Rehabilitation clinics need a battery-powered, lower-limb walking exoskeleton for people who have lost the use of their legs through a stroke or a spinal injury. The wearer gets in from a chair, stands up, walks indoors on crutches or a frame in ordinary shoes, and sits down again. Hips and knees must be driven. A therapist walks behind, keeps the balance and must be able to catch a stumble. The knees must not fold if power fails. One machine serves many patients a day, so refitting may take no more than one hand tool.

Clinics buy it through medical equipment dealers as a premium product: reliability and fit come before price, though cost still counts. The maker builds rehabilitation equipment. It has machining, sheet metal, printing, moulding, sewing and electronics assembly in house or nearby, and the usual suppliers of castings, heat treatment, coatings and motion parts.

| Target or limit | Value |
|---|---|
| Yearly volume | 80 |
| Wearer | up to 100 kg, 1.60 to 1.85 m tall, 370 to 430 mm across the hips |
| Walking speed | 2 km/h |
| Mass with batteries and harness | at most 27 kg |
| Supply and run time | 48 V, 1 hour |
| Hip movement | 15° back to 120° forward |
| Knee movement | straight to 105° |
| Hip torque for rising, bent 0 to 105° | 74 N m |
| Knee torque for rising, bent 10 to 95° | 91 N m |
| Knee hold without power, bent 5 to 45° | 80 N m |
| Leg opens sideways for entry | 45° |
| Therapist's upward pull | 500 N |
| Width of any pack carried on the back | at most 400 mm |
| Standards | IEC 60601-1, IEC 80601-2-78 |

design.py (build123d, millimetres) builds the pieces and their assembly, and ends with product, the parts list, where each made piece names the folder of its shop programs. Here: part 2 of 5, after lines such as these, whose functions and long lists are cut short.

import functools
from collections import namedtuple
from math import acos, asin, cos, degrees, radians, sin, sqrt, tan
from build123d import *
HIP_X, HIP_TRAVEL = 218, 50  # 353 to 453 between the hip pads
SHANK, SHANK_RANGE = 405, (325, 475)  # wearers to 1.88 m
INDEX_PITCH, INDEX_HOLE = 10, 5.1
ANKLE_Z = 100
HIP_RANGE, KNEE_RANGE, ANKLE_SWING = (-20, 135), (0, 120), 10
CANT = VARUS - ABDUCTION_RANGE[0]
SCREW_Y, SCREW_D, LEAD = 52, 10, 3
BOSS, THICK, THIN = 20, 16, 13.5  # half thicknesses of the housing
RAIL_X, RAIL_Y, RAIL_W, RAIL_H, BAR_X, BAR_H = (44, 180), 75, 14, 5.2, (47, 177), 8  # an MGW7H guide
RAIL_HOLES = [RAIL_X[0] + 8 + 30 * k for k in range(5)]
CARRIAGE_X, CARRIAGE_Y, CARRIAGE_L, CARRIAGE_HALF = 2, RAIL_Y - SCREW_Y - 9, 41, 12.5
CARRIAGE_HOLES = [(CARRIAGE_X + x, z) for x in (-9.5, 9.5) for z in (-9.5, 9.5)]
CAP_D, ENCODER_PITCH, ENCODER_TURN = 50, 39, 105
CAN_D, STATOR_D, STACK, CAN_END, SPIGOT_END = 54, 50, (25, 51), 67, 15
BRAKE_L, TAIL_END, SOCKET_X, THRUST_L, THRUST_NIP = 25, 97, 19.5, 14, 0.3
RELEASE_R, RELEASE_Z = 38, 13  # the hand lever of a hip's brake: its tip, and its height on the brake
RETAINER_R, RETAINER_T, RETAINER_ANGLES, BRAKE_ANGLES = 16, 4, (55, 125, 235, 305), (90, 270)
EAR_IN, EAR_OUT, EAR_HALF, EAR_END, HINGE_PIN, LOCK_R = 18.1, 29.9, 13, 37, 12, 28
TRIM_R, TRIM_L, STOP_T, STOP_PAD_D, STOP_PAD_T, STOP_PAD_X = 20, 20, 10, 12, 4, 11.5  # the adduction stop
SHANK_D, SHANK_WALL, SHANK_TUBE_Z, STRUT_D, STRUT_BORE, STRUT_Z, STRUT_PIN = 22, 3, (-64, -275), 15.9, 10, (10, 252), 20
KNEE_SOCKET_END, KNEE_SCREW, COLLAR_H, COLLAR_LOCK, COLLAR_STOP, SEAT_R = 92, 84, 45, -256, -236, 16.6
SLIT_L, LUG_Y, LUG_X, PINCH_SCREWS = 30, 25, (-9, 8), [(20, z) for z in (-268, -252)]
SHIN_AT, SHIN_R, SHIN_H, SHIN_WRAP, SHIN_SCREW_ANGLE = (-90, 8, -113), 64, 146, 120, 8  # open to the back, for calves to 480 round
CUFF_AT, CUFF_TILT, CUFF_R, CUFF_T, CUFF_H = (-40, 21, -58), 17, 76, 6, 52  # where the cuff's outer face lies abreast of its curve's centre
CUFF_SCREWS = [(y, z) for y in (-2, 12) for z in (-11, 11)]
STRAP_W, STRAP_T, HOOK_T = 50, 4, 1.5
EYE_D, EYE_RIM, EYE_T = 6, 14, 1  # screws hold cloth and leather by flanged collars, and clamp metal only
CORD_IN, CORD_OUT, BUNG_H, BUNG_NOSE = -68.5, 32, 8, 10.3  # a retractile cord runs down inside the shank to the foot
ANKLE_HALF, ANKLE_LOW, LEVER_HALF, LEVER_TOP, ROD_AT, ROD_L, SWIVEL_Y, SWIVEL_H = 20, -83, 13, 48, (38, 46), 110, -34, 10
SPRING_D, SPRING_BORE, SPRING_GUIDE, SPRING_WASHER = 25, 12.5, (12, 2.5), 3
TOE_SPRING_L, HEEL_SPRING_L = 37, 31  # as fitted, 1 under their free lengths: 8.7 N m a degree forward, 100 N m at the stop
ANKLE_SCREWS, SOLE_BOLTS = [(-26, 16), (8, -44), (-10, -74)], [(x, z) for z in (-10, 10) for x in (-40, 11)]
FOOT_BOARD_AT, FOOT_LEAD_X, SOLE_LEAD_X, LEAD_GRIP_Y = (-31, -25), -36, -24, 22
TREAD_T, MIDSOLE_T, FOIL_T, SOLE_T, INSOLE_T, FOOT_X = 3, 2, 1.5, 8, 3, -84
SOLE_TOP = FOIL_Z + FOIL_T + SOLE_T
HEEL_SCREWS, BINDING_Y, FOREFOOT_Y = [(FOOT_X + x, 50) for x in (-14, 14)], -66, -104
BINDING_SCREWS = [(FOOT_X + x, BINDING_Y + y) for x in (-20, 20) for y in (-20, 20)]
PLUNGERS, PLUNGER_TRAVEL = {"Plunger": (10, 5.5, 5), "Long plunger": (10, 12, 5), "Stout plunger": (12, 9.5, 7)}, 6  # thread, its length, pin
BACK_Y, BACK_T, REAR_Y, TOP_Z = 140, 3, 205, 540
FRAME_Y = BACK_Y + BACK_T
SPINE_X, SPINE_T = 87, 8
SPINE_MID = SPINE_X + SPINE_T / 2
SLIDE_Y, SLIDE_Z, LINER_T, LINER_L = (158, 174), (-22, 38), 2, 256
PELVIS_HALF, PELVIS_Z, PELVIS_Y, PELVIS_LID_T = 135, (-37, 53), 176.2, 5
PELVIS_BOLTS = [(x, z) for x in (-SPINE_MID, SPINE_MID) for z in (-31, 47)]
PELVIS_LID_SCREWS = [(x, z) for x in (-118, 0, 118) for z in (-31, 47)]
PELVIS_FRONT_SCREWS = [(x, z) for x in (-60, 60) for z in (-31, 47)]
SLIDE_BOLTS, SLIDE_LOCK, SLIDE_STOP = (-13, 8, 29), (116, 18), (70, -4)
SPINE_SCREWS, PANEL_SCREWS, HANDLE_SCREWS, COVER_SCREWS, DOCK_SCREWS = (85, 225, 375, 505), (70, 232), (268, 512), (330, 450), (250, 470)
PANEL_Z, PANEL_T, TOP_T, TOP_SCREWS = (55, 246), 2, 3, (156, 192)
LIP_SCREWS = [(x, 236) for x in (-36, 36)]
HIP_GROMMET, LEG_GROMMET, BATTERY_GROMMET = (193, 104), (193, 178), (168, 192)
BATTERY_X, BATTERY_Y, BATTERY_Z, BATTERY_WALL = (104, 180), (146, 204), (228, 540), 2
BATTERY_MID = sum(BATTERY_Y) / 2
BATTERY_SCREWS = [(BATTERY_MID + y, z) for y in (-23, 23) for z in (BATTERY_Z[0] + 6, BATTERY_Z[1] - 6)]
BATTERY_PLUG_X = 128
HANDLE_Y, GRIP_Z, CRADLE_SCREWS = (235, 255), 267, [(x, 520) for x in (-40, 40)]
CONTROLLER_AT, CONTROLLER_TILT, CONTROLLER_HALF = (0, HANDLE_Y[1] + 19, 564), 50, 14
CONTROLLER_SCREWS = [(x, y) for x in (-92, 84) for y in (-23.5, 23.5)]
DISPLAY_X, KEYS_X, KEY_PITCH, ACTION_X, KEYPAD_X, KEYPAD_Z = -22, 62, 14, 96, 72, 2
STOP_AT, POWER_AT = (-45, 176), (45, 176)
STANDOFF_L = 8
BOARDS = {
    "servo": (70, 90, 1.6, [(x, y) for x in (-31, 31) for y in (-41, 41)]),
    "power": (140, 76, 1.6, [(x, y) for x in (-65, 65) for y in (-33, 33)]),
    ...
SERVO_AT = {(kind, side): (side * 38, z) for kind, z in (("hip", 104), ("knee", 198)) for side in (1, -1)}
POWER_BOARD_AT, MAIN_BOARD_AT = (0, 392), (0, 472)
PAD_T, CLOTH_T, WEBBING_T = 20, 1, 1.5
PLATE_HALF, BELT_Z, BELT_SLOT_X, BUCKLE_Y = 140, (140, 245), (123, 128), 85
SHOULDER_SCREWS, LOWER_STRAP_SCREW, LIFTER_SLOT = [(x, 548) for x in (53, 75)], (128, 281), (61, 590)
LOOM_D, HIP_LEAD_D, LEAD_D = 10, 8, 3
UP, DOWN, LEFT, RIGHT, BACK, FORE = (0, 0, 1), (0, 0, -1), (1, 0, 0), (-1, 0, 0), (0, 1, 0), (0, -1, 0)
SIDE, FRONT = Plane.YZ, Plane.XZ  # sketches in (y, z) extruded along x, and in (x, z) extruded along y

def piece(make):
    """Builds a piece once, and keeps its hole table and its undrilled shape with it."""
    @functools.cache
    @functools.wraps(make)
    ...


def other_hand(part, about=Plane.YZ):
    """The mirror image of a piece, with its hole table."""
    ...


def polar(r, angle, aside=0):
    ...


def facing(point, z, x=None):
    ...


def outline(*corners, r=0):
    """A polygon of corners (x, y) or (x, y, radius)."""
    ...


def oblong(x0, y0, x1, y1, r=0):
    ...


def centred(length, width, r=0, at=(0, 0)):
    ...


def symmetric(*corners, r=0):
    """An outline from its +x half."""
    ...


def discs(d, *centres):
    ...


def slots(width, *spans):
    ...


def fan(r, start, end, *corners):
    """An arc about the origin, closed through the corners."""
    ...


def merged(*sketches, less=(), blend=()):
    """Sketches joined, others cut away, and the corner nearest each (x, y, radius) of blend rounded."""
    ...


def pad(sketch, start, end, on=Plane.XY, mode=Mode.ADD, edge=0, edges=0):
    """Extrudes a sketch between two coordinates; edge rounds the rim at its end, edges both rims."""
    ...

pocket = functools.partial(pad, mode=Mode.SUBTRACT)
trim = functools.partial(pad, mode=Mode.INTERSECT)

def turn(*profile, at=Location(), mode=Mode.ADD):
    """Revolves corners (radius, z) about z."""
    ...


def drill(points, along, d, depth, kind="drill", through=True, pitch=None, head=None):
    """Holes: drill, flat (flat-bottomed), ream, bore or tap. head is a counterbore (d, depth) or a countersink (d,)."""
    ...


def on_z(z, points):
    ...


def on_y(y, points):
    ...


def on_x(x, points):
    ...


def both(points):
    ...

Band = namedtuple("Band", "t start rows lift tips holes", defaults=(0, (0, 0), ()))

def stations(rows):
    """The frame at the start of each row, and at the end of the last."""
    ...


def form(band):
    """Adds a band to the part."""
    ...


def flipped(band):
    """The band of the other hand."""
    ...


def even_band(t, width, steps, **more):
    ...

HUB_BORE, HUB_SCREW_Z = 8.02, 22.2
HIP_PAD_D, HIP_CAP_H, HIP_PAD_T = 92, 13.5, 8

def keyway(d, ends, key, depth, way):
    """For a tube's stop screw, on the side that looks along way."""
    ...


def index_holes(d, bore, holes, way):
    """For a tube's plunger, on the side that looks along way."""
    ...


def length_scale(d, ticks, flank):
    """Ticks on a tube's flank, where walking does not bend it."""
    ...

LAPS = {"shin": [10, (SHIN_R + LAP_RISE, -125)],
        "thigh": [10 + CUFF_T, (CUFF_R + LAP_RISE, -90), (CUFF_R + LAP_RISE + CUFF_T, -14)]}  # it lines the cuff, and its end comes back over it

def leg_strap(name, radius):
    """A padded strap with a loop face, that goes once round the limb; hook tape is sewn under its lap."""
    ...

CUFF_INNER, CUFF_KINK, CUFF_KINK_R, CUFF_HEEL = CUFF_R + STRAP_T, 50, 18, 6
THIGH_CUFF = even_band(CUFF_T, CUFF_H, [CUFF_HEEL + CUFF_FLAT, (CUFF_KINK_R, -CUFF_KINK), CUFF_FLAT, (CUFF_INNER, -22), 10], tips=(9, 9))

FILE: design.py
@piece
def make_thigh_cuff():
    """A plate that reaches from the knuckle round the front of the thigh; turned over, it serves the other leg."""
    with BuildPart() as cuff:
        form(THIGH_CUFF)
        drill([(CUFF_HEEL + CUFF_AT[1] - y, z, 0) for y, z in CUFF_SCREWS], UP, 5.5, CUFF_T, head=(11.2,))
    return cuff.part


# ---- Shank
SHIN_ARM_SCREWS = [SHIN_AT[2] + z for z in (-12, 12)]


@piece
def make_shank_tube(side):
    if side < 0:
        return other_hand(make_shank_tube(1))
    with BuildPart() as tube:
        pad(merged(discs(SHANK_D), less=[discs(SHANK_D - 2 * SHANK_WALL)]), *SHANK_TUBE_Z)
        pocket(slots(3.2, ((0, SHANK_TUBE_Z[1] - 5), (0, SHANK_TUBE_Z[1] + SLIT_L))), 0, SHANK_D, FRONT)  # lets the collar squeeze it; at the back, where the strut does not bear at heel-off
        pocket(slots(7.8, ((0, SHANK_TUBE_Z[0] + 5), (0, CORD_IN))), 0, SHANK_D, FRONT)  # keys the nose of the cord's M5 socket
        drill([(-SHANK_D / 2, 0, COLLAR_LOCK)], LEFT, 5.5, 4.5)
        drill([(-SHANK_D / 2, 0, COLLAR_STOP)], LEFT, 4.2, 4.5)
        drill([(SHANK_D / 2, 0, z) for z in SHIN_ARM_SCREWS], RIGHT, 5.1, 4.5)
        for way in (-1, 1):
            drill([(0, way * SHANK_D / 2, -KNEE_SCREW)], (0, -way, 0), 5.1, 4.5)
    return tube.part


@piece
def make_shank_strut():
    """Origin at the ankle. Every hole lies on a flank, so the front and back, which the ankle's moment bends, are unbroken."""
    knees = range(SHANK_RANGE[0], SHANK_RANGE[1] + 1, INDEX_PITCH)
    with BuildPart() as strut:
        pad(merged(discs(STRUT_D), less=[discs(STRUT_BORE)]), *STRUT_Z)
        length_scale(STRUT_D, [k + SHANK_TUBE_Z[1] for k in knees], 1)
        keyway(STRUT_D, [k + COLLAR_STOP for k in SHANK_RANGE], 4, 1.8, RIGHT)
        index_holes(STRUT_D, STRUT_BORE, [k + COLLAR_LOCK for k in knees], RIGHT)
        drill([(STRUT_D / 2, 0, STRUT_PIN)], RIGHT, 5, STRUT_D, "ream")
        drill([(-STRUT_D / 2, 0, CORD_OUT)], LEFT, 5, 4.5)
    return strut.part


@piece
def make_shank_collar(side):
    if side < 0:
        return other_hand(make_shank_collar(1))
    low, (inner, outer), slit = SHANK_TUBE_Z[1], LUG_X, 1.6
    with BuildPart() as collar:
        pad(outline((14, -14, 13), (14, 7, 8), (outer, 12.5, 6.2), (outer, LUG_Y, 1), (inner, LUG_Y, 1), (inner, 14, 6.2), (-SEAT_R, 9.5, 4), (-SEAT_R, -14, 6)), low, low + COLLAR_H)
        pocket(oblong(-slit, 9, slit, 30), low, low + COLLAR_H)
        drill([(0, 0, low + COLLAR_H)], DOWN, SHANK_D, COLLAR_H, "bore")
        drill([(-SEAT_R, 0, COLLAR_LOCK)], LEFT, 10, 8, "tap", pitch=1)
        drill([(-SEAT_R, 0, COLLAR_STOP)], LEFT, 4, 7, "tap")
        drill(on_x(outer, PINCH_SCREWS), RIGHT, 5.5, outer - slit)
        drill(on_x(inner, PINCH_SCREWS), LEFT, 5, -inner - slit, "tap")
    return collar.part


SHIN_WAYS = [Vector(*polar(1, -90 + way * SHIN_SCREW_ANGLE)) for way in (-1, 1)]


@piece
def make_shin_arm():
    """Reaches from the shank tube round to the front of the shin; turned over, it serves the other leg."""
    x, y, _ = SHIN_AT
    plan = outline((SEAT_R, 14, 8), (-14, 14, 13), (-14, -13, 8), (-3, -19, 7), (-24, -57, 38), (x + 22, -60, 8), (x + 16, -50), (x - 16, -50), (x - 16, -67, 5), (-16, -67, 46), (7, -20, 20), (SEAT_R, -10, 6))
    with BuildPart() as arm:
        pad(merged(plan, less=[discs(2 * SHIN_R, (x, y))]), -20, 20)
        trim(outline((20, 20), (-14, 20, 20), (-40, 9, 40), (-110, 9), (-110, -9), (-40, -9, 40), (-14, -20, 20), (20, -20)), -80, 30, FRONT)
        drill([(0, 0, 20)], DOWN, SHANK_D + 0.05, 40, "bore")
        drill([(SEAT_R, 0, z - SHIN_AT[2]) for z in SHIN_ARM_SCREWS], RIGHT, 5, 7, "tap")  # the screws' tips peg the bonded tube
        for way in SHIN_WAYS:
            drill([Vector(x, y) + way * (SHIN_R + 12.5)], -way, 4, 13, "tap")
    return arm.part


SHIN_SHELL = even_band(2, SHIN_H, [10, (SHIN_R - 2, -SHIN_WRAP), 10], tips=(9, 9))
SHIN_PAD = even_band(8, SHIN_H + 10, [10, (SHIN_R - 10, -SHIN_WRAP), 10], tips=(9, 9))


@piece
def make_shin_shell():
    centre = Vector(10, 0, 2 - SHIN_R)
    with BuildPart() as shell:
        form(SHIN_SHELL)
        for angle in (-SHIN_SCREW_ANGLE, SHIN_SCREW_ANGLE):
            way = Vector(sin(radians(SHIN_WRAP / 2 + angle)), 0, cos(radians(SHIN_WRAP / 2 + angle)))
            drill([centre + way * (SHIN_R + 1)], -way, 4.5, 4)
    return shell.part


# ---- Ankle and foot
TAIL_HALF, TAIL_L = 7, 30
WALL_END = -73  # the wall in front of the springs ends in a land, above where the bevel would run it out


@piece
def make_ankle_block(side):
    room, out = side * (LEVER_HALF + 0.2), side * ANKLE_HALF
    stops = [polar(r, -90 + way * ANKLE_SWING, way * TAIL_HALF) for way, r in ((-1, 12), (-1, TAIL_L + 4), (1, TAIL_L + 4), (1, 12))]
    board_x, board_y = FOOT_BOARD_AT
    with BuildPart() as block:
        pad(outline((-48, ANKLE_LOW, 4), (53, ANKLE_LOW, 6), (60, -68, 10), (60, 6, 5), (22, 6, 7), (12, 17, 12), (-10, 17, 7), (-17, 26, 5), (-48, 26, 6)), 0, out, edge=3)
        pocket(outline((-20.5, 34), (-15, 4, 8), (-15, -7, 6), stops[0], (*stops[1], 3.2), (*stops[2], 3.2), stops[3], (15, -7, 3.2), (20, -7), (20, -95), (64, -95), (64, WALL_END), (56, WALL_END), (56, 34)), 0, room)
        pocket(centred(26, 66, 3.5, FOOT_BOARD_AT), 0, side * 7)
        pocket(oblong(FOOT_LEAD_X - 2.2, 0, FOOT_LEAD_X + 2.2, 34), 0, side * 2.2)
        pocket(oblong(SOLE_LEAD_X - 4, -95, SOLE_LEAD_X + 4, -50), 0, side * 4)
        drill([(0, 0, room)], (0, 0, side), 10.02 if side > 0 else 9.97, ANKLE_HALF - abs(room), "ream")  # the pin stays in the base
        drill([(ROD_AT[0], SWIVEL_Y, room)], (0, 0, side), 8, ANKLE_HALF - abs(room), "ream")
        drill(on_y(ANKLE_LOW, [p for p in SOLE_BOLTS if p[1] * side > 0]), BACK, 6, 18, "tap", False)
        if side > 0:
            drill(on_z(out, ANKLE_SCREWS), DOWN, 4.5, ANKLE_HALF, head=(7.5, 4.3))
        else:
            drill(on_z(0, ANKLE_SCREWS), DOWN, 4, 13, "tap", False)
            drill([(board_x + x, board_y + y, -7) for x, y in BOARDS["foot"][3]], DOWN, 3, 7, "tap", False)
    return block.part


@piece
def make_ankle_lever():
    x, y = ROD_AT
    plan = outline((-TAIL_HALF, -TAIL_L, 2), (TAIL_HALF, -TAIL_L, 2), (TAIL_HALF, -10, 4), (13, -4, 6), (13, 18, 7), (x + 8, y - 6, 6), (x + 8, y + 7, 6), (x - 8, y + 7, 8), (20, LEVER_TOP, 8),
                   (-13, LEVER_TOP, 1), (-13, -4, 6), (-TAIL_HALF, -10, 4))
    with BuildPart() as lever:
        pad(plan, -LEVER_HALF, LEVER_HALF)
        pocket(oblong(x - 15, -4.55, x + 20, 4.55, 4.2), 10, 60, FRONT)  # fork for the rod end
        drill([(0, 0, LEVER_HALF)], DOWN, 12, 2 * LEVER_HALF, "ream")
        drill([(x, y, LEVER_HALF)], DOWN, 5.97, 2 * LEVER_HALF, "ream")
        drill([(0, STRUT_PIN, LEVER_HALF)], DOWN, 4.97, 2 * LEVER_HALF, "ream")
        drill([(0, CORD_OUT, LEVER_HALF)], DOWN, 5, 2 * LEVER_HALF)  # the foot's lead leaves on the inner side of either leg
        drill([(0, LEVER_TOP, 0)], FORE, STRUT_D - 0.02, LEVER_TOP - STRUT_Z[0], "bore", False)
    return lever.part


@piece
def make_spring_swivel():
    with BuildPart() as swivel:
        pad(centred(SPRING_D + 1, SWIVEL_H, 1), -LEVER_HALF, LEVER_HALF)
        pad(discs(7.95), 1 - ANKLE_HALF, ANKLE_HALF - 1)
        drill([(0, SWIVEL_H / 2, 0)], FORE, SPRING_GUIDE[0] + 0.1, SWIVEL_H, "ream")
    return swivel.part


GUIDE_L = TOE_SPRING_L + SWIVEL_H + HEEL_SPRING_L


@piece
def make_spring_guide():
    """Centres both springs, slides in the swivel, and sets their preload by its length."""
    d, wall = SPRING_GUIDE
    with BuildPart() as guide:
        pad(merged(discs(d), less=[discs(d - 2 * wall)]), 0, GUIDE_L)
    return guide.part


def sole_plan(grow=0, wing=True):
    """The left sole; its wing reaches under the ankle, which stands over the origin."""
    x, g = FOOT_X, grow
    outer = [(13 + g, -58, 30), (13 + g, 52 + g, 8 + g), (x + 50 + g, 56 + g, 12)] if wing else [(x + 52 + g, -50, 60)]
    return outline((x + 38 + g, 76 + g, 22), (x - 44 - g, 76 + g, 36), (x - 46 - g, -120, 200), (x - 42 - g, -214 - g, 48 + g), (x + 62 + g, -214 - g, 48 + g), (x + 66 + g, -120, 90), *outer)


SOLE_SEAT = Pos(0, 0, ANKLE_Z - SOLE_TOP + SOLE_T) * Rot(0, CANT, 0) * Pos(0, 0, ANKLE_LOW)  # where the ankle block stands on the left footplate
SEAT_Y, BOLT_SINK, NUT_LAG = (-53, 46), 0.8, 1  # the seat rings the nut hole, and bears on the ankle block's cheeks


def under_seat(x, y):
    """Where the seat's normal through a point of it leaves the footplate's underside."""
    at, normal = (SOLE_SEAT * Pos(x, y)).position, Plane(SOLE_SEAT).z_dir
    return at - normal * at.Z / normal.Z


BOLT_FEET = [under_seat(z, -x) for x, z in SOLE_BOLTS]
NUT_HOLE, FOIL_TAIL = (tuple(under_seat(0, -x))[:2] for x in (ROD_AT[0], SOLE_LEAD_X))


@piece
def make_footplate(side):
    """Levers the wearer over the ball of the foot, 150 N m at the ankle."""
    if side < 0:
        return other_hand(make_footplate(1))
    normal, seat = Plane(SOLE_SEAT).z_dir, [tuple((SOLE_SEAT * Pos(x, 0)).position)[::2] for x in (ANKLE_HALF - 1, 1 - ANKLE_HALF)]
    with BuildPart() as plate:
        pad(sole_plan(), 0, SOLE_T)
        pad(outline(*seat, (seat[1][0], 1), (seat[0][0], 1)), *SEAT_Y, FRONT)
        pocket(oblong(-200, -230, 30, FOREFOOT_Y), SOLE_T - INSOLE_T, SOLE_T)
        pocket(discs(22, NUT_HOLE).moved(Pos(0, NUT_LAG)), 0, seat[1][1])  # a socket reaches the spring rod's nut, which swings back as it comes down
        drill([(*FOIL_TAIL, 0)], UP, 9, seat[1][1])
        drill([p - normal * BOLT_SINK for p in BOLT_FEET], normal, 6.6, 15, head=(13.5 + 4 * BOLT_SINK,))
        drill(on_z(SOLE_T, BINDING_SCREWS), DOWN, 4, SOLE_T, "tap")
        drill(on_z(SOLE_T, HEEL_SCREWS), DOWN, 3, SOLE_T, "tap")
    return plate.part


def sole_layer(thickness, *cuts):
    """A layer of the rubber sole, with holes to the ankle's bolts and nut; turned over, it serves the other foot."""
    pad(merged(sole_plan(2), less=[discs(15, *[(p.X, p.Y) for p in BOLT_FEET]), discs(18, NUT_HOLE), *cuts]), 0, thickness)


def foil_plan(grow=0):
    return merged(sole_plan(grow - 6, False), slots(12 + 2 * grow, ((FOOT_X, FOIL_TAIL[1]), FOIL_TAIL)))


@piece
def make_tread():
    """The midsole is the floor of its grooves."""
    rays = slots(7, *[(polar(22, a), polar(46, a)) for a in (-150, -110, -70, -30)]).moved(Pos(FOOT_X + 10, -156))
    with BuildPart() as tread:
        sole_layer(TREAD_T, rays, slots(6, *[((FOOT_X - 28, y), (FOOT_X + 30, y)) for y in (-130, -110, 20, 40)]))
    return tread.part


@piece
def make_midsole():
    with BuildPart() as midsole:
        sole_layer(MIDSOLE_T)
    return midsole.part


@piece
def make_sole_rim():
    """Seals the sensor foil's edge, and carries the sole's shear past it."""
    with BuildPart() as rim:
        sole_layer(FOIL_T, foil_plan(0.5))
    return rim.part


@piece
def make_insole():
    with BuildPart() as insole:
        pad(sole_plan(-1), 0, INSOLE_T)
        trim(oblong(-200, -230, 30, FOREFOOT_Y - 0.5), 0, INSOLE_T)
    return insole.part


HEEL_STOP = Band(4, (-26, 26), [(30, -30, 30), ((10, 90), -30, 30), (45, -24, 24)], tips=(6, 16))
HEEL_SLOT = slots(9, ((18, 0), (52, 0)))
HEEL_HOLES = [(10, x - FOOT_X) for x, _ in HEEL_SCREWS]


@piece
def make_heel_stop():
    with BuildPart() as stop:
        form(HEEL_STOP)
        extrude(HEEL_SLOT.moved(stations(HEEL_STOP.rows)[2]), HEEL_STOP.t, mode=Mode.SUBTRACT)
        drill(on_z(HEEL_STOP.t, HEEL_HOLES), DOWN, 3.4, HEEL_STOP.t, head=(6.8,))
    return stop.part


# The binding is a saddle whose two wings rise round the shoe; a ladder strap on one runs into a ratchet buckle on the other.
WING_R, WING_TURN, WING_TIP = 50, 38, 22
BINDING = Band(3, (-20, 20), [(WING_TIP, -32, 32), ((WING_R, WING_TURN), -36, 36), (26, -34, 34), ((10, 90), -34, 34), (80, -34, 34), ((10, 90), -34, 34), (26, -36, 36), ((WING_R, WING_TURN), -32, 32), (WING_TIP, -20, 20)],
               tips=(14, 14), holes=[(4, 40 + x - FOOT_X, y - BINDING_Y, EYE_D) for x, y in BINDING_SCREWS])
INSTEP_R = (WING_R * cos(radians(WING_TURN)) - WING_TIP * sin(radians(WING_TURN)) - 15) / cos(radians(WING_TURN))
INSTEP_STRAP = even_band(WEBBING_T, 25, [WING_TIP, (INSTEP_R, WING_TURN - 90), 30], tips=(4, 4), holes=[(2, 7, 0, EYE_D)])
BUCKLE_FLOOR, BUCKLE_SCREW = 4, 4
LADDER_STRAP = even_band(2, 19, [WING_TIP + (WEBBING_T + BUCKLE_FLOOR) / cos(radians(WING_TURN)), (INSTEP_R, WING_TURN - 90), 36], tips=(4, 6))


# ---- Torso frame
BAY = [("servo", at) for at in SERVO_AT.values()] + [("power", POWER_BOARD_AT), ("main", MAIN_BOARD_AT)]
STANDOFFS = [(at[0] + x, at[1] + y) for name, at in BAY for x, y in BOARDS[name][3]]
STRAP_SCREWS = both([*SHOULDER_SCREWS, LOWER_STRAP_SCREW])
RESISTOR_AT, RESISTOR_L = (0, 297), 56
RESISTOR_SCREWS = [(x, RESISTOR_AT[1] + z) for x in (-14, 14) for z in (-33, 33)]


@piece
def make_back_plate():
    """Flat: x across, y up the back."""
    plan = symmetric((110, -42, 12), (110, 70, 30), (PLATE_HALF, 105, 20), (PLATE_HALF, 330, 40), (98, 450, 100), (96, 560, 40), (84, 602, 14), (36, 602, 8), (26, 590, 8))
    with BuildPart() as plate:
        pad(plan, 0, BACK_T)
        pocket(slots(6, *[((x - 14, z), (x + 14, z)) for x, z in both([LIFTER_SLOT])]), 0, BACK_T)
        pocket(merged(*[centred(BELT_SLOT_X[1] - BELT_SLOT_X[0], STRAP_W + 5, 2, at) for at in both([(sum(BELT_SLOT_X) / 2, z) for z in BELT_Z])]), 0, BACK_T)  # the belts are sewn round the bars outside them
        pocket(discs(4.5, *both([(SPINE_MID, z) for z in SPINE_SCREWS])), 0, BACK_T)
        drill(on_z(0, PELVIS_FRONT_SCREWS), UP, 4.5, BACK_T, head=(9,))
        drill(on_z(BACK_T, STANDOFFS), DOWN, 4.2, BACK_T)
        drill(on_z(BACK_T, STRAP_SCREWS), DOWN, 5.4, BACK_T)  # for M4 clinch nuts
        drill(on_z(BACK_T, RESISTOR_SCREWS), DOWN, 3, BACK_T, "tap")
    return plate.part


@piece
def make_pelvis_block():
    """A channel in which both hip slides run"""
    low, high = SLIDE_Z[0] - LINER_T - 0.1, SLIDE_Z[1] + LINER_T + 0.1
    floor = SLIDE_Y[0] - LINER_T - 0.2
    reliefs = discs(7, *both([(LINER_L / 2 - 3.5, z) for z in (low, high)]))
    with BuildPart() as block:
        pad(oblong(-PELVIS_HALF, PELVIS_Z[0], PELVIS_HALF, PELVIS_Z[1], 6), FRAME_Y, PELVIS_Y, FRONT)
        pocket(merged(oblong(-LINER_L / 2, low, LINER_L / 2, high), oblong(-150, SLIDE_Z[0] - 0.6, 150, SLIDE_Z[1] + 0.6), reliefs), floor, PELVIS_Y, FRONT)
        for x in (-86, 0, 86):
            pocket(centred(76, 44, 8, (x, sum(SLIDE_Z) / 2)), FRAME_Y, floor, FRONT)
        drill(on_y(PELVIS_Y, PELVIS_BOLTS), FORE, 5, 14, "tap", False)
        drill(on_y(PELVIS_Y, PELVIS_LID_SCREWS), FORE, 4, 9, "tap", False)
        drill(on_y(FRAME_Y, PELVIS_FRONT_SCREWS), BACK, 4, 11, "tap", False)
    return block.part


LINER_W, LINER_H = SLIDE_Y[1] - SLIDE_Y[0] + 2 * LINER_T + 0.4, 10


@piece
def make_slide_liner():
    with BuildPart() as liner:
        pad(centred(LINER_L - 0.2, LINER_W), 0, LINER_H)
        pocket(centred(LINER_L + 20, LINER_W - 2 * LINER_T - 0.3), LINER_T + 0.05, LINER_H)
    return liner.part


@piece
def make_pelvis_lid():
    with BuildPart() as lid:
        pad(oblong(-PELVIS_HALF, PELVIS_Z[0], PELVIS_HALF, PELVIS_Z[1], 6), 0, PELVIS_LID_T)
        pocket(discs(5.5, *PELVIS_BOLTS), 0, PELVIS_LID_T)
        drill(on_z(PELVIS_LID_T, PELVIS_LID_SCREWS), DOWN, 4.5, PELVIS_LID_T)
        drill(on_z(PELVIS_LID_T, both([SLIDE_LOCK])), DOWN, 10, PELVIS_LID_T, "tap", pitch=1)
        drill(on_z(PELVIS_LID_T, both([SLIDE_STOP])), DOWN, 5, PELVIS_LID_T, "tap")
    return lid.part


@piece
def make_hip_slide(side):
    if side < 0:
        return other_hand(make_hip_slide(1))
    end, (front, rear), (low, high) = HIP_X - THICK, SLIDE_Y, SLIDE_Z
    with BuildPart() as slide:
        pad(outline((3, low, 3), (end, low), (end, high), (3, high, 3)), front, rear, FRONT)
        pad(outline((134, high - 1), (134, high), (140, high, 4), (140, 112, 8), (183, 122, 8), (183, high, 4), (189, high), (189, high - 1)), front, front + 4, FRONT)  # guards the hip motor's lead
        pocket(oblong(126, low + 8, end - 24, high - 8, 8), rear - 6, rear, FRONT)
        pocket(oblong(12, 6, 56, high - 9, 7), front + 3, rear, FRONT)
        pocket(slots(5.1, (SLIDE_STOP, (SLIDE_STOP[0] - HIP_TRAVEL, SLIDE_STOP[1]))), rear - 6, rear, FRONT)
        drill([(SLIDE_LOCK[0] - x, rear, SLIDE_LOCK[1]) for x in range(0, HIP_TRAVEL + 1, INDEX_PITCH)], FORE, INDEX_HOLE, 7, through=False)
        drill([(end, (front + rear) / 2, z) for z in SLIDE_BOLTS], RIGHT, 8, 15, "tap", False)
    return slide.part


@piece
def make_spine_rail():
    """Side wall of the backpack; x = 0 is its middle."""
    half, foot = SPINE_T / 2, PELVIS_Y + PELVIS_LID_T
    with BuildPart() as rail:
        pad(outline((FRAME_Y, PELVIS_Z[1] + 4), (foot, PELVIS_Z[1] + 4, 3.5), (foot, PELVIS_Z[0]), (REAR_Y, PELVIS_Z[0]), (REAR_Y, TOP_Z), (FRAME_Y, TOP_Z)), -half, half, SIDE)
        for _, z in PELVIS_BOLTS[:2]:
            pad(oblong(foot, z - 6, REAR_Y, z + 6), -6.5, 6.5, SIDE)
        for z in (310, 410):
            pocket(centred(34, 86, 10, (172, z)), -half, half, SIDE)
        for y, z in (HIP_GROMMET, LEG_GROMMET):  # open to the back, so that a finished loom is laid in and lifted out
            pocket(merged(discs(GROMMET_HOLE, (y, z)), centred(20, LOOM_D, 0, (y + 10, z))), -half, half, SIDE)
        drill(on_x(half, [BATTERY_GROMMET]), RIGHT, GROMMET_HOLE, SPINE_T)
        drill([(half, BATTERY_MID, z) for z in DOCK_SCREWS], RIGHT, 5, SPINE_T, "tap")
        drill([(0, FRAME_Y, z) for z in SPINE_SCREWS], BACK, 4, 11, "tap", False)
        drill([(0, REAR_Y, z) for z in PANEL_SCREWS + COVER_SCREWS], FORE, 4, 9.5, "tap", False)
        drill([(0, REAR_Y, z) for z in HANDLE_SCREWS], FORE, 5, 14, "tap", False)
        drill([(0, REAR_Y, z) for _, z in PELVIS_BOLTS[:2]], FORE, 5.3, REAR_Y - foot)
        drill([(0, y, TOP_Z) for y in TOP_SCREWS], DOWN, 4, 9.5, "tap", False)
    return rail.part


GROMMET_HOLE = 14
PACK_HALF = SPINE_X + SPINE_T


@piece
def make_slotted_panel():
    vents = [((x, z), (x, z + 64)) for x in range(-70, 71, 10) for z in (80, 158)]
    with BuildPart() as panel:
        pad(merged(oblong(-PACK_HALF, PANEL_Z[0], PACK_HALF, PANEL_Z[1], 3), less=[slots(4, *vents), discs(3.2, *LIP_SCREWS), discs(4.5, *both([(SPINE_MID, z) for z in PANEL_SCREWS]))]), 0, PANEL_T)
    return panel.part


@piece
def make_top_plate():
    with BuildPart() as plate:
        pad(merged(oblong(-PACK_HALF - 2, FRAME_Y, PACK_HALF + 2, REAR_Y + 2, 3), less=[discs(4.5, *both([(SPINE_MID, y) for y in TOP_SCREWS])), discs(16.2, STOP_AT, POWER_AT), discs(12.2, CORD_AT)]), 0, TOP_T)
    return plate.part


CORD_AT = (72, 176)
BULGE_SCREWS = [(x, MAIN_BOARD_AT[1] + y) for x, y in BOARDS["main"][3] if y < 0]  # into pillars on the main board
BULGE_PILLAR, PORT_FLAP = 60, (48, 468)
BULGE_FOOT = BACK_Y + STANDOFF_L + BOARDS["main"][2] + BULGE_PILLAR - REAR_Y


@piece
def make_rear_cover():
    """x across, y up, z out from the back: a bulge over the computer, and a recess for the hand under it."""
    bulge = lambda inset, z: symmetric((62 - inset, 352 + inset, 22 - inset / 2), (78 - inset, 420, 90), (78 - inset, 502 - inset, 12)).face().moved(Pos(0, 0, z))
    recess = lambda inset, z: oblong(inset - 76, 252 + inset, 76 - inset, 344 - inset, 16 - inset / 2).face().moved(Pos(0, 0, z))
    with BuildPart() as cover:
        pad(oblong(-PACK_HALF, PANEL_Z[1] + 0.5, PACK_HALF, TOP_Z, 3), 0, 2)
        loft([bulge(0, 2), bulge(12, 26)])
        loft([recess(0, 0), recess(6, -20)])
        fillet(cover.edges().group_by(Axis.Z)[-1], 5)
        loft([bulge(1.5, 0), bulge(14, 23)], mode=Mode.SUBTRACT)
        loft([recess(1.6, 2), recess(7.6, -18)], mode=Mode.SUBTRACT)
        pad(discs(54, (0, 452)), 26, 27.5, edge=1)  # badge
        pad(slots(10, ((-30, 392), (30, 392))), 26, 27)
        pocket(centred(20, 28, 4, PORT_FLAP), 25, 26)
        pad(merged(centred(18, 26, 3, PORT_FLAP), centred(8, 10, 2, (PORT_FLAP[0] - 9, PORT_FLAP[1]))), 25, 27)  # flap of the data port, closed
        for x, y in LIP_SCREWS:
            pad(oblong(x - 5, y - 5, x + 5, 251, 2), -8, 0)
        for x, z in both([(SPINE_MID + 2, z) for z in HANDLE_SCREWS]):
            pocket(centred(25, 25, 8, (x, z)), 0, 2)
        pad(discs(14, *BULGE_SCREWS), BULGE_FOOT, 24)
        drill(on_z(2, both([(SPINE_MID, z) for z in COVER_SCREWS])), DOWN, 4.5, 2)
        drill(on_z(26, BULGE_SCREWS), DOWN, 3.4, 26 - BULGE_FOOT, head=(10, 24 - BULGE_FOOT))
        drill(on_z(0, LIP_SCREWS), DOWN, 2.3, 8)
    return cover.part


@piece
def make_handle_frame():
    """x across, y up, z out from the back; it stands on spacers, with room for the fingers behind it."""
    low, high = (y - REAR_Y for y in HANDLE_Y)
    ring = merged(symmetric((46, 256, 60), (70, 246, 30), (104, 246, 22), (104, 300, 80), (98, 340, 80), (104, 420, 200), (104, 532, 22)),
                  less=[symmetric((48, 278, 70), (80, 268, 14), (76, 340, 100), (82, 420, 200), (82, 508, 12))])
    feet = both([(SPINE_MID, z) for z in HANDLE_SCREWS])
    with BuildPart() as handle:
        pad(ring, low, high, edge=8)
        fillet(handle.edges().group_by(Axis.Z)[0], 4)
        drill(on_z(high, feet), DOWN, 5.5, high - low, head=(9.5, 11))
        drill(on_z(high, CRADLE_SCREWS), DOWN, 4, 10, "tap", False)
    return handle.part


# ---- Batteries (the left one; turned about, the same pieces serve on the right)
def battery_body(wall):
    x0, x1, half = BATTERY_X[0], BATTERY_X[1] - wall, (BATTERY_Y[1] - BATTERY_Y[0]) / 2 - wall
    low, high = BATTERY_Z[0] + wall, BATTERY_Z[1] - wall
    plan = lambda x, z: outline((x0, -half), (x - 9, -half, 5), (x, 9 - half, 5), (x, half - 9, 5), (x - 9, half, 5), (x0, half)).face().moved(Pos(0, 0, z))
    return [plan(x1 - 20, low), plan(x1 - 8, low + 10), plan(x1 - 4, low + 26), plan(x1, high)]


BATTERY_BOSSES = [(y - BATTERY_MID, z) for y, z in BATTERY_SCREWS]


@piece
def make_battery_case():
    with BuildPart() as case:
        loft(battery_body(0), ruled=True)
        loft(battery_body(BATTERY_WALL), ruled=True, mode=Mode.SUBTRACT)
        for at in BATTERY_BOSSES:
            pad(centred(9, 9, 2, at), BATTERY_X[0], BATTERY_X[0] + 14, SIDE)
        pocket(centred(10.4, 22.4, 0, (BATTERY_PLUG_X, 0)), BATTERY_Z[0], BATTERY_Z[0] + BATTERY_WALL)
        for y in BATTERY_Y:  # finger recesses
            pocket(oblong(BATTERY_X[0] + 3, 340, BATTERY_X[0] + 15, 400, 2), y - BATTERY_MID - 0.8, y - BATTERY_MID + 0.8, FRONT)
        drill(on_x(BATTERY_X[0], BATTERY_BOSSES), LEFT, 2.3, 10, "flat")
    return case.part


DOCK_X, LATCH_ROOT, LATCH_BARB = PACK_HALF + 2, 498, 1.2
SHELF_Z, SOCKET_T, SOCKET_SCREWS = BATTERY_Z[0] - 8, 2.5, [(BATTERY_PLUG_X, y) for y in (-15, 15)]


def dovetail(play):
    return outline((DOCK_X - 1, -8 - play), (DOCK_X + 4.5 + play, -12 - play), (DOCK_X + 4.5 + play, 12 + play), (DOCK_X - 1, 8 + play))


@piece
def make_battery_lid():
    """Its sprung tongue hooks under the top plate; a thumb pushes it outward to free the pack."""
    half, face, barb, hook = (BATTERY_Y[1] - BATTERY_Y[0]) / 2, DOCK_X + 0.2, DOCK_X - LATCH_BARB, TOP_Z - 0.4
    with BuildPart() as lid:
        pad(oblong(-half, BATTERY_Z[0], half, BATTERY_Z[1]), DOCK_X + 0.2, BATTERY_X[0], SIDE)
        pocket(dovetail(0.25), BATTERY_Z[0], 492)
        for y in (-20, 20):
            pocket(oblong(y - 5, 246, y + 5, 496, 3), DOCK_X + 2, BATTERY_X[0], SIDE)
        pocket(oblong(-10, LATCH_ROOT, 10, TOP_Z + 1), DOCK_X, BATTERY_X[0] - 1.4, SIDE)
        pad(outline((face, LATCH_ROOT), (face + 3, LATCH_ROOT), (face + 3, TOP_Z + 10, 1), (face, TOP_Z + 10, 1), (face, hook), (barb, hook), (barb, hook - 1), (face, hook - 5)), -9, 9, FRONT)
        drill(on_x(DOCK_X + 0.2, BATTERY_BOSSES), LEFT, 3.1, 7, head=(6, 4))
    return lid.part

@piece
def make_battery_dock():
    """The pack slides down the dovetail onto the socket in the shelf"""
    with BuildPart() as dock:
        pad(oblong(-28, 204, 28, 484, 3), PACK_HALF, DOCK_X, SIDE)
        pad(dovetail(0), BATTERY_Z[0], 482)
        pad(outline((PACK_HALF, 204), (PACK_HALF + 10, 204), (150, 218, 4), (154, BATTERY_Z[0]), (PACK_HALF, BATTERY_Z[0])), -24, 24, FRONT)
        pocket(oblong(DOCK_X, -20, 144, 20, 3), 200, SHELF_Z)
        pocket(centred(10.4, 22.4, 0, (BATTERY_PLUG_X, 0)), SHELF_Z, BATTERY_Z[0])
        drill(on_z(SHELF_Z, SOCKET_SCREWS), UP, 2.3, BATTERY_Z[0] - SHELF_Z)
        drill([(DOCK_X + 4.5, 0, z) for z in DOCK_SCREWS], RIGHT, 5.5, 7, head=(11.2,))
    return dock.part


# ---- Hand controller: x along it, z out of its face
def controller_plan(inset):
    i = inset
    return outline((-114 + i, -33 + i, 26 - i), (-20, -27 + i, 400), (114 - i, -34 + i, 30 - i), (114 - i, 34 - i, 30 - i), (-20, 27 - i, 400), (-114 + i, 33 - i, 26 - i))


def controller_shell(side):
    pad(controller_plan(0), 0, side * CONTROLLER_HALF, edge=6)
    pocket(controller_plan(2), 0, side * (CONTROLLER_HALF - 2), edge=4)
    pad(discs(8, *CONTROLLER_SCREWS), 0, side * (CONTROLLER_HALF - 1))
    pad(fan(8, 0, 180) if side > 0 else fan(8, 180, 360), -122, -112.5, SIDE)
    pocket(discs(CORD_D - 0.3), -123, -108, SIDE)  # the halves squeeze the lead's jacket


CORD_D = 4
KEY_PLANS = {
    "arrow": lambda g: symmetric((6 + g, -4 - g, 1), (6 + g, 1 + g / 2, 2), (0.5, 6.5 + g, 0.4)),
    "side": lambda g: symmetric((7 + g, -5 - g, 1), (7 + g, 6 + g, 6.5)),
    "round": lambda g: discs(12 + 2 * g),
}
KEYS = [("Arrow key", "arrow", Pos(KEYS_X, way * (KEY_PITCH - 1)) * Rot(0, 0, 90 - 90 * way)) for way in (-1, 1)]
KEYS += [("Side key", "side", Pos(KEYS_X + way * KEY_PITCH, 0) * Rot(0, 0, -90 * way)) for way in (-1, 1)]
KEYS += [("Enter key", "round", Pos(KEYS_X, 0)), ("Menu key", "round", Pos(KEYS_X - KEY_PITCH - 1, -KEY_PITCH - 1)), ("Action key", "round", Pos(ACTION_X, 0))]
KEYPAD_SCREWS = [(KEYPAD_X + x, y) for x, y in BOARDS["keypad"][3]]


@piece
def make_controller_face():
    top = CONTROLLER_HALF
    with BuildPart() as face:
        controller_shell(1)
        pocket(centred(104, 34, 3, (DISPLAY_X, 0)), top - 3, top)
        pocket(centred(109, 39, 5, (DISPLAY_X, 0)), top - 0.8, top)
        with BuildSketch(Plane.XY.offset(top)):
            with Locations((ACTION_X, 0)):
                Ellipse(11, 18)
        extrude(amount=-0.8, mode=Mode.SUBTRACT)
        for _, shape, place in KEYS:
            pocket(KEY_PLANS[shape](0.25).moved(place), top - 2, top)
        pad(discs(6, *KEYPAD_SCREWS), KEYPAD_Z + 1.6, top - 1)
        drill(on_z(0, CONTROLLER_SCREWS), UP, 2.3, 10, "flat")
        drill(on_z(KEYPAD_Z + 1.6, KEYPAD_SCREWS), UP, 2.3, 8.6, "flat")
    return face.part


@piece
def make_controller_back():
    with BuildPart() as back:
        controller_shell(-1)
        drill(on_z(-CONTROLLER_HALF, CONTROLLER_SCREWS), UP, 3.1, CONTROLLER_HALF, head=(5.9, CONTROLLER_HALF - 2.5))
    return back.part


@piece
def make_key(shape):
    under = CONTROLLER_HALF - 2.3  # it rests on its switch, with 0.3 of play under the face
    with BuildPart() as key:
        pad(KEY_PLANS[shape](0), under, CONTROLLER_HALF + 2, edge=0.3 if shape == "arrow" else 0.9)
        pad(KEY_PLANS[shape](0.8), under - 1, under)
        pad(discs(4), KEYPAD_Z + 4.2, under - 1)
    return key.part


CONTROLLER = Pos(*CONTROLLER_AT) * Rot(-CONTROLLER_TILT, 0, 0) * Rot(0, 0, 180)


@piece
def make_cradle():
    """A trough on the handle's top bar in which the controller lies; in the torso's frame."""
    corner = lambda y, z: tuple((CONTROLLER * Pos(0, y, z)).position)[1:]
    floor, foot = -CONTROLLER_HALF, HANDLE_Y[1]
    with BuildPart() as cradle:
        pad(outline((foot, 510), (foot + 4, 510), (foot + 4, 530), corner(-14, floor - 3), corner(-34, floor - 3), corner(-34, 4), corner(-31, 4), corner(-31, floor), corner(31, floor), corner(31, -4),
                    corner(34, -4), corner(34, floor - 3), corner(8, floor - 3), (foot, 540)), -48, 48, SIDE)
        drill(on_y(foot + 4, CRADLE_SCREWS), FORE, 4.5, 4)
    return cradle.part


# ---- Pads: x across, y up, z toward the wearer. Each is a foam core in a cloth cover.
PADS = {
    "back": (lambda g: symmetric((60 + g, 182 - g, 14 + g), (60 + g, 424 - 0.15 * g, 60 - g), (80 + g, 480 - 0.15 * g, 40 + g), (80 + g, 514 + g, 14 + g)), PAD_T),
    "lumbar": (lambda g: symmetric((104 + g, -28 - g, 16 + g), (104 + g, 176 + g, 16 + g)), PAD_T + 5),
    "side": (lambda g: symmetric((13 + g, -112 - g, 12 + g), (22 + g, 0, 400), (13 + g, 112 + g, 12 + g)), PAD_T + 10),
    "hip": (lambda g: discs(HIP_PAD_D + 2 * g), HIP_PAD_T - CLOTH_T),
}


def pad_edge(name):
    return 5 if name == "hip" else 10


@piece
def make_pad_core(name):
    plan, t = PADS[name]
    with BuildPart() as core:
        pad(plan(0), 0, t, edge=pad_edge(name))
    return core.part


@piece
def make_pad_cover(name):
    plan, t = PADS[name]
    with BuildPart() as cover:
        pad(plan(CLOTH_T), 0, t + CLOTH_T, edge=pad_edge(name) + CLOTH_T)
        pocket(plan(0), 0, t, edge=pad_edge(name))
    return cover.part


# ---- Harness, closed as it is worn. The shoulder strap starts up the back plate; its y is the torso's x.
SHOULDER_T, SHOULDER_Z = 5, 520
SHOULDER_STRAP = Band(SHOULDER_T, (40, 84), [(36, 42, 88), ((28, -90), 58, 110), (80, 78, 134), ((108, -66), 80, 138), (70, 84, 140), ((122, -52), 130, 168), (30, 144, 174)], tips=(5, 8),
                      holes=[(0, z - SHOULDER_Z, x, EYE_D) for x, z in SHOULDER_SCREWS])
PIPING = Band(3, (101, 112), [(8, 101, 112), ((108, -66), 97, 108), (70, 99, 110), ((122, -46), 138, 149), (3, 139, 150)], lift=SHOULDER_T)  # the chest strap's rail
SHOULDER_FRAME = facing((0, BACK_Y - SHOULDER_T, SHOULDER_Z), BACK, UP)
SHOULDER_STATIONS = [SHOULDER_FRAME * frame for frame in stations(SHOULDER_STRAP.rows)]
# An adjuster's origin lies under the bar that its webbing turns about; the loaded strand leaves along +x, the tail on top of it.
BAR_T, UPPER_LOCK, LOWER_LOCK = 3, (50, 101), (24, 159)
ROUND_BAR = (WEBBING_T + BAR_T / 2, 180)


def joggle(rise, radius):
    """Two bends that bring a strand rise nearer, toward its own upper side."""
    angle = degrees(acos(1 - rise / radius / 2))
    return (radius, angle), (radius, -angle)


def webbing(start, *rows):
    """25 mm webbing, from where its middle lies at the start and at the end of each row."""
    return Band(WEBBING_T, (start - 12.5, start + 12.5), [(step, y - 12.5, y + 12.5) for step, y in rows])


def lower_strap():
    """From its tail, through the ladder lock on the left shoulder strap, and under the arm to a sewn loop on the back plate's anchor."""
    inward, down = LOWER_STRAP_SCREW[0] - LOWER_LOCK[1], [(18, 0), ((29, -62), 0)]
    turn_off = (SHOULDER_STATIONS[6] * Pos(LOWER_LOCK[0], 0, SHOULDER_T) * stations(down)[-1]).position
    loop = [(step, inward) for step in (56, ROUND_BAR, 5, *joggle(BAR_T - 0.2, 6), 40)]
    return webbing(0, (52, 0), ((20, 30), 0), (8, 0), ((20, -58), 0), (18, 0), (ROUND_BAR, 0), *down, (BACK_Y - ANCHOR_BAR[1] - turn_off.Y - 56 - 60, 6), (60, inward), *loop)


ANCHOR_T, ANCHOR_BAR = 3, (10.3, 7)  # its bar lies over its screw, and off the plate


def load_lifter():
    """From its tail, through the ladder lock on top of the left shoulder strap, to a sewn loop round the back plate's top bar."""
    reach = BACK_Y - 1 - (SHOULDER_STATIONS[2] * Pos(UPPER_LOCK[0], 0)).position.Y
    steps = [14, 17, ROUND_BAR, 17, reach - 21, 4, (8, 180), 4, *joggle(12.8, 10), 22]
    frames = stations([(step,) for step in steps])
    share = [min(max(((frames[3].inverse() * frame).position.X - 17) / (reach - 21), 0), 1) for frame in frames]
    across = [(UPPER_LOCK[1] - LIFTER_SLOT[0]) * round(k, 6) for k in share]
    return webbing(across[0], *zip(steps, across[1:]))


# The abdominal pad and the belts run from the wearer's right round the front to the left; their y is the torso's z.
WRAP_HALF, WRAP_FRONT, WRAP_FLAT, WRAP_T = 166, -132, 90, 4
WRAP_R = WRAP_HALF - WRAP_FLAT / 2
WRAP_FRAME = facing((-WRAP_HALF, WRAP_FRONT + WRAP_R, 0), RIGHT, FORE)
WRAP = Band(WRAP_T, (88, 285), [(64, 62, 290), ((WRAP_R, -90), 6, 274), (WRAP_FLAT, 6, 274), ((WRAP_R, -90), 62, 290), (64, 88, 285)], tips=(20, 20))


def belt():
    """From its tail, folded over the buckle, round the buckle's bar and back to a sewn loop through the back plate."""
    corner = 12
    reach = WRAP_HALF + WRAP_T + WEBBING_T - corner - BELT_SLOT_X[1]
    return even_band(WEBBING_T, STRAP_W, [76, (2.5, -180), 20, ROUND_BAR, BACK_Y - WEBBING_T - corner - BUCKLE_Y, (corner, -90), reach, ROUND_BAR, reach, (corner + 2 * WEBBING_T + 0.2, 90), 24], tips=(4, 0))


def cross_strap(start, end, layer):
    """Webbing that climbs evenly across the abdominal pad."""
    steps = [6, (WRAP_R, -90), WRAP_FLAT, (WRAP_R, -90), 6]
    lengths = [radians(90) * WRAP_R if isinstance(s, tuple) else s for s in steps]
    heights = [start + (end - start) * sum(lengths[:k + 1]) / sum(lengths) for k in range(len(steps))]
    return Band(WEBBING_T, (start - 20, start + 20), [(s, z - 20, z + 20) for s, z in zip(steps, heights)], lift=WRAP_T + layer * WEBBING_T)


BANDS = {
    "thigh strap": leg_strap("thigh", CUFF_R), "shin strap": leg_strap("shin", SHIN_R), **{f"{name} hooks": even_band(HOOK_T, 38, lap, lift=-HOOK_T) for name, lap in LAPS.items()},
    "shin pad": SHIN_PAD, "binding": BINDING, "instep strap": INSTEP_STRAP, "ladder strap": LADDER_STRAP,
    "left shoulder strap": SHOULDER_STRAP, "right shoulder strap": flipped(SHOULDER_STRAP),
    "left piping": PIPING, "right piping": flipped(PIPING),
    "left lower strap": lower_strap(), "right lower strap": flipped(lower_strap()),
    "left lifter": load_lifter(), "right lifter": flipped(load_lifter()),
    "abdominal pad": WRAP, "belt": belt(), "buckle tab": even_band(WEBBING_T, STRAP_W, [60]), "rising strap": cross_strap(110, 266, 0), "falling strap": cross_strap(266, 110, 1),
    "long chest strap": even_band(WEBBING_T, 25, [124]), "short chest strap": even_band(WEBBING_T, 25, [54]),
    "strap tail": even_band(WEBBING_T, 20, [24, (60, -24), 100], tips=(0, 3)),
    "seat flap": Band(5, (-100, 100), [(12, -108, 108), ((20, 75), -135, 135), (56, -150, 150)], tips=(3, 40)),
}


# ---- Bought parts
SCREW_HEADS = {"ISO4762": {3: (5.5, 3), 4: (7, 4), 5: (8.5, 5), 8: (13, 8)}, "ISO7380": {3: (5.7, 1.65), 4: (7.6, 2.2), 5: (9.5, 2.75)},
               "ISO10642": {3: (6.72, 1.86), 4: (8.96, 2.48), 5: (11.2, 3.1), 6: (13.44, 3.72)}, "TAPPING": {2.9: (5.5, 2.4)}}


@piece
def make_screw(standard, d, length):
    across, high = SCREW_HEADS.get(standard, {}).get(d, (d, 0))
    r, rim = d / 2, across / 2
    head = {"ISO4762": [(r, 0), (rim, 0), (rim, 0.9 * high), (0.9 * rim, high)], "ISO10642": [(r, -high), (rim, 0)], "ISO4026": [(r, 0)]}.get(
        standard, [(r, 0), (rim, 0), (rim, 0.2 * high), (0.8 * rim, 0.7 * high), (0.5 * rim, high)])
    top = head[-1][1]
    with BuildPart() as screw:
        turn((0, -length), (0.76 * r, -length), (r, 0.12 * d - length), *head, (0, top))
        with BuildSketch(Plane.XY.offset(top)):
            RegularPolygon((0.45 if standard == "ISO4762" else 0.3) * d, 6)
        extrude(amount=-0.4 * d, mode=Mode.SUBTRACT)
    return screw.part


@piece
def make_ring(bore, outside, length):
    """A bearing ring, bush, washer, pin, magnet or spring, standing on z = 0."""
    with BuildPart() as ring:
        pad(merged(discs(outside), less=[discs(bore)] if bore else []), 0, length)
    return ring.part


@piece
def make_nut(d, flats, height):
    with BuildPart() as nut:
        with BuildSketch():
            RegularPolygon(flats / 2, 6, major_radius=False)
            Circle(d / 2, mode=Mode.SUBTRACT)
        extrude(amount=height)
    return nut.part


@piece
def make_strap_collar(grip):
    with BuildPart() as collar:
        turn((2.1, 0), (EYE_D / 2, 0), (EYE_D / 2, grip), (EYE_RIM / 2, grip), (EYE_RIM / 2, grip + EYE_T, 0.6), (2.1, grip + EYE_T))
    return collar.part


@piece
def make_clinch_nut():
    with BuildPart() as nut:
        turn((2, -0.9), (2.7, -0.9), (2.7, 0), (3.95, 0), (3.95, 2), (2, 2))
    return nut.part


@piece
def make_spring_rod():
    with BuildPart() as rod:
        pad(discs(6), 0, -ROD_L)
    return rod.part


@piece
def make_shoulder_screw():
    with BuildPart() as screw:
        turn((0, -HINGE_L - 16), (4, -HINGE_L - 16), (5, -HINGE_L - 15), (5, -HINGE_L), (HINGE_PIN / 2 - 0.01, -HINGE_L), (HINGE_PIN / 2 - 0.01, 0), (9, 0), (9, 8, 0.8), (0, 8))
        with BuildSketch(Plane.XY.offset(8)):
            RegularPolygon(3, 6, major_radius=False)
        extrude(amount=-5, mode=Mode.SUBTRACT)
    return screw.part


HINGE_L = 60


@piece
def make_hinge_bush():
    with BuildPart() as bush:
        turn((HINGE_PIN / 2 + 0.02, -11), (HINGE_PIN / 2 + 1, -11), (HINGE_PIN / 2 + 1, 0), (10, 0), (10, 1), (HINGE_PIN / 2 + 0.02, 1))
    return bush.part


@piece
def make_thrust_screw():
    """The flattened ball in its end swivels to lie flat on the pad."""
    with BuildPart() as screw:
        turn((0, -TRIM_L), (THRUST_FLAT, -TRIM_L), (3.5, 1.5 - TRIM_L), (4.2, 1.5 - TRIM_L), (5, 2.3 - TRIM_L), (5, 0), (0, 0))
        with BuildSketch():
            RegularPolygon(2.5, 6, major_radius=False)
        extrude(amount=-4, mode=Mode.SUBTRACT)
    return screw.part


THRUST_FLAT = 3


@piece
def make_socket_bung():
    with BuildPart() as bung:
        pad(discs(SHANK_D - 2 * SHANK_WALL), 0, BUNG_H)
        pad(discs(7.6, (0, BUNG_H / 2)), 0, BUNG_NOSE, FRONT)
    return bung.part


@piece
def make_pillar(length):
    with BuildPart() as pillar:
        with BuildSketch():
            RegularPolygon(2.75, 6, major_radius=False)
        extrude(amount=length)
        pad(discs(3), -6, 0)
        drill([(0, 0, length)], DOWN, 3, 6.5, "tap")
    return pillar.part


@piece
def make_ball_screw():
    """In the motor's frame; its end is machined to order."""
    with BuildPart() as screw:
        turn((0, -139), (SCREW_D / 2, -139), (SCREW_D / 2, -7), (5.75, -7), (5.75, 1), (4, 1), (4, 57), (3, 57), (3, TAIL_END), (0, TAIL_END))
        pocket(oblong(3.5, -4, 5, 4), HUB_SCREW_Z - 3, HUB_SCREW_Z + 3)  # flat for the hub's set screw
        pocket(oblong(2.5, -4, 5, 4), CAN_END, TAIL_END)  # flat for the brake's hub
    return screw.part


@piece
def make_ball_nut():
    with BuildPart() as nut:
        turn((5.05, -8), (9, -8), (9, 0), (12, 0), (12, 20), (5.05, 20))
    return nut.part


@piece
def make_guide_rail():
    with BuildPart() as rail:
        pad(oblong(RAIL_X[0], RAIL_Y - RAIL_H, RAIL_X[1], RAIL_Y), -RAIL_W / 2, RAIL_W / 2)
        for z in (-RAIL_W / 2, RAIL_W / 2):
            pocket(centred(1.6, 1.4, 0, (RAIL_Y - 3.6, z)), *RAIL_X, SIDE)
        drill([(x, RAIL_Y - RAIL_H, 0) for x in RAIL_HOLES], BACK, 3.5, RAIL_H, head=(6, 3.2))
    return rail.part


@piece
def make_guide_carriage():
    """In the nut carrier's frame."""
    base, ends, half = RAIL_Y - SCREW_Y, (CARRIAGE_X - CARRIAGE_L / 2, CARRIAGE_X + CARRIAGE_L / 2), RAIL_W / 2
    with BuildPart() as carriage:
        pad(merged(oblong(CARRIAGE_Y, -CARRIAGE_HALF, base - 1.9, CARRIAGE_HALF), less=[oblong(base - RAIL_H - 0.05, -half - 0.05, base, half + 0.05)]), *ends, SIDE)
        for z in (-half, half):
            pad(centred(1.5, 1.3, 0, (base - 3.6, z)), *ends, SIDE)
        drill(on_y(CARRIAGE_Y, CARRIAGE_HOLES), BACK, 3, 3.3, "tap")
    return carriage.part


@piece
def make_windings():
    """Both end windings, the copper between them, and the phase socket on its tail."""
    with BuildPart() as windings:
        turn((17.5, STACK[0] - 4), (23, STACK[0] - 4, 1.5), (23, STACK[0]), (19, STACK[0]), (19, STACK[1]), (23, STACK[1]), (23, STACK[1] + 4, 1.5), (17.5, STACK[1] + 4))
        pad(centred(5.4, 11.6, 1.5, (SOCKET_X, 0)), 0.5, STACK[0] - 3)
    return windings.part


@piece
def make_brake_body(release=False):
    """release: with the latching hand lever of a hip's brake."""
    with BuildPart() as body:
        turn((15.5, 0), (23, 0), (23, BRAKE_L), (4, BRAKE_L), (4, 8), (15.5, 8))
        if release:
            pad(oblong(-RELEASE_R, -4, -20, 4, 1), RELEASE_Z, RELEASE_Z + 3)
        drill(on_z(BRAKE_L, [polar(ENCODER_PITCH / 2, a) for a in BRAKE_ANGLES]), DOWN, 3.3, BRAKE_L)
        drill(on_z(BRAKE_L, BOARDS["encoder"][3]), DOWN, 3, 7, "tap")
    return body.part


@piece
def make_brake_disc():
    with BuildPart() as disc:
        pad(merged(discs(30), less=[merged(discs(6), less=[oblong(2.5, -4, 5, 4)])]), 0.2, 7.8)
    return disc.part


@piece
def make_plunger_body(size):
    d, thread, pin = PLUNGERS[size]
    with BuildPart() as body:
        with BuildSketch():
            RegularPolygon(d / 2 + 1, 6, major_radius=False)
        extrude(amount=5)
        pad(discs(d), -thread, 0)
        pocket(discs(pin + 0.04), -thread, 5)
    return body.part


@piece
def make_plunger_pin(size):
    _, thread, d = PLUNGERS[size]
    tip, r = -thread - PLUNGER_TRAVEL, d / 2 - 0.01
    with BuildPart() as pin:
        turn((0, tip), (r - 0.5, tip), (r, tip + 0.5), (r, 5), (6, 5), (6, 9), (9, 11), (9, 15, 2), (0, 15))
    return pin.part


@piece
def make_rod_end():
    """The ball's bore along z, the shank toward -y."""
    with BuildPart() as end:
        pad(discs(22), -3.5, 3.5, edges=1.5)
        pad(discs(10), -4.5, 4.5)
        turn((0, 8), (3.4, 8), (5, 17), (5, 25), (6.2, 25), (6.2, 30), (0, 30), at=Rot(90, 0, 0))
        pocket(discs(6.03), -5, 5)
        drill([(0, -30, 0)], BACK, 6, 13, "tap")
    return end.part
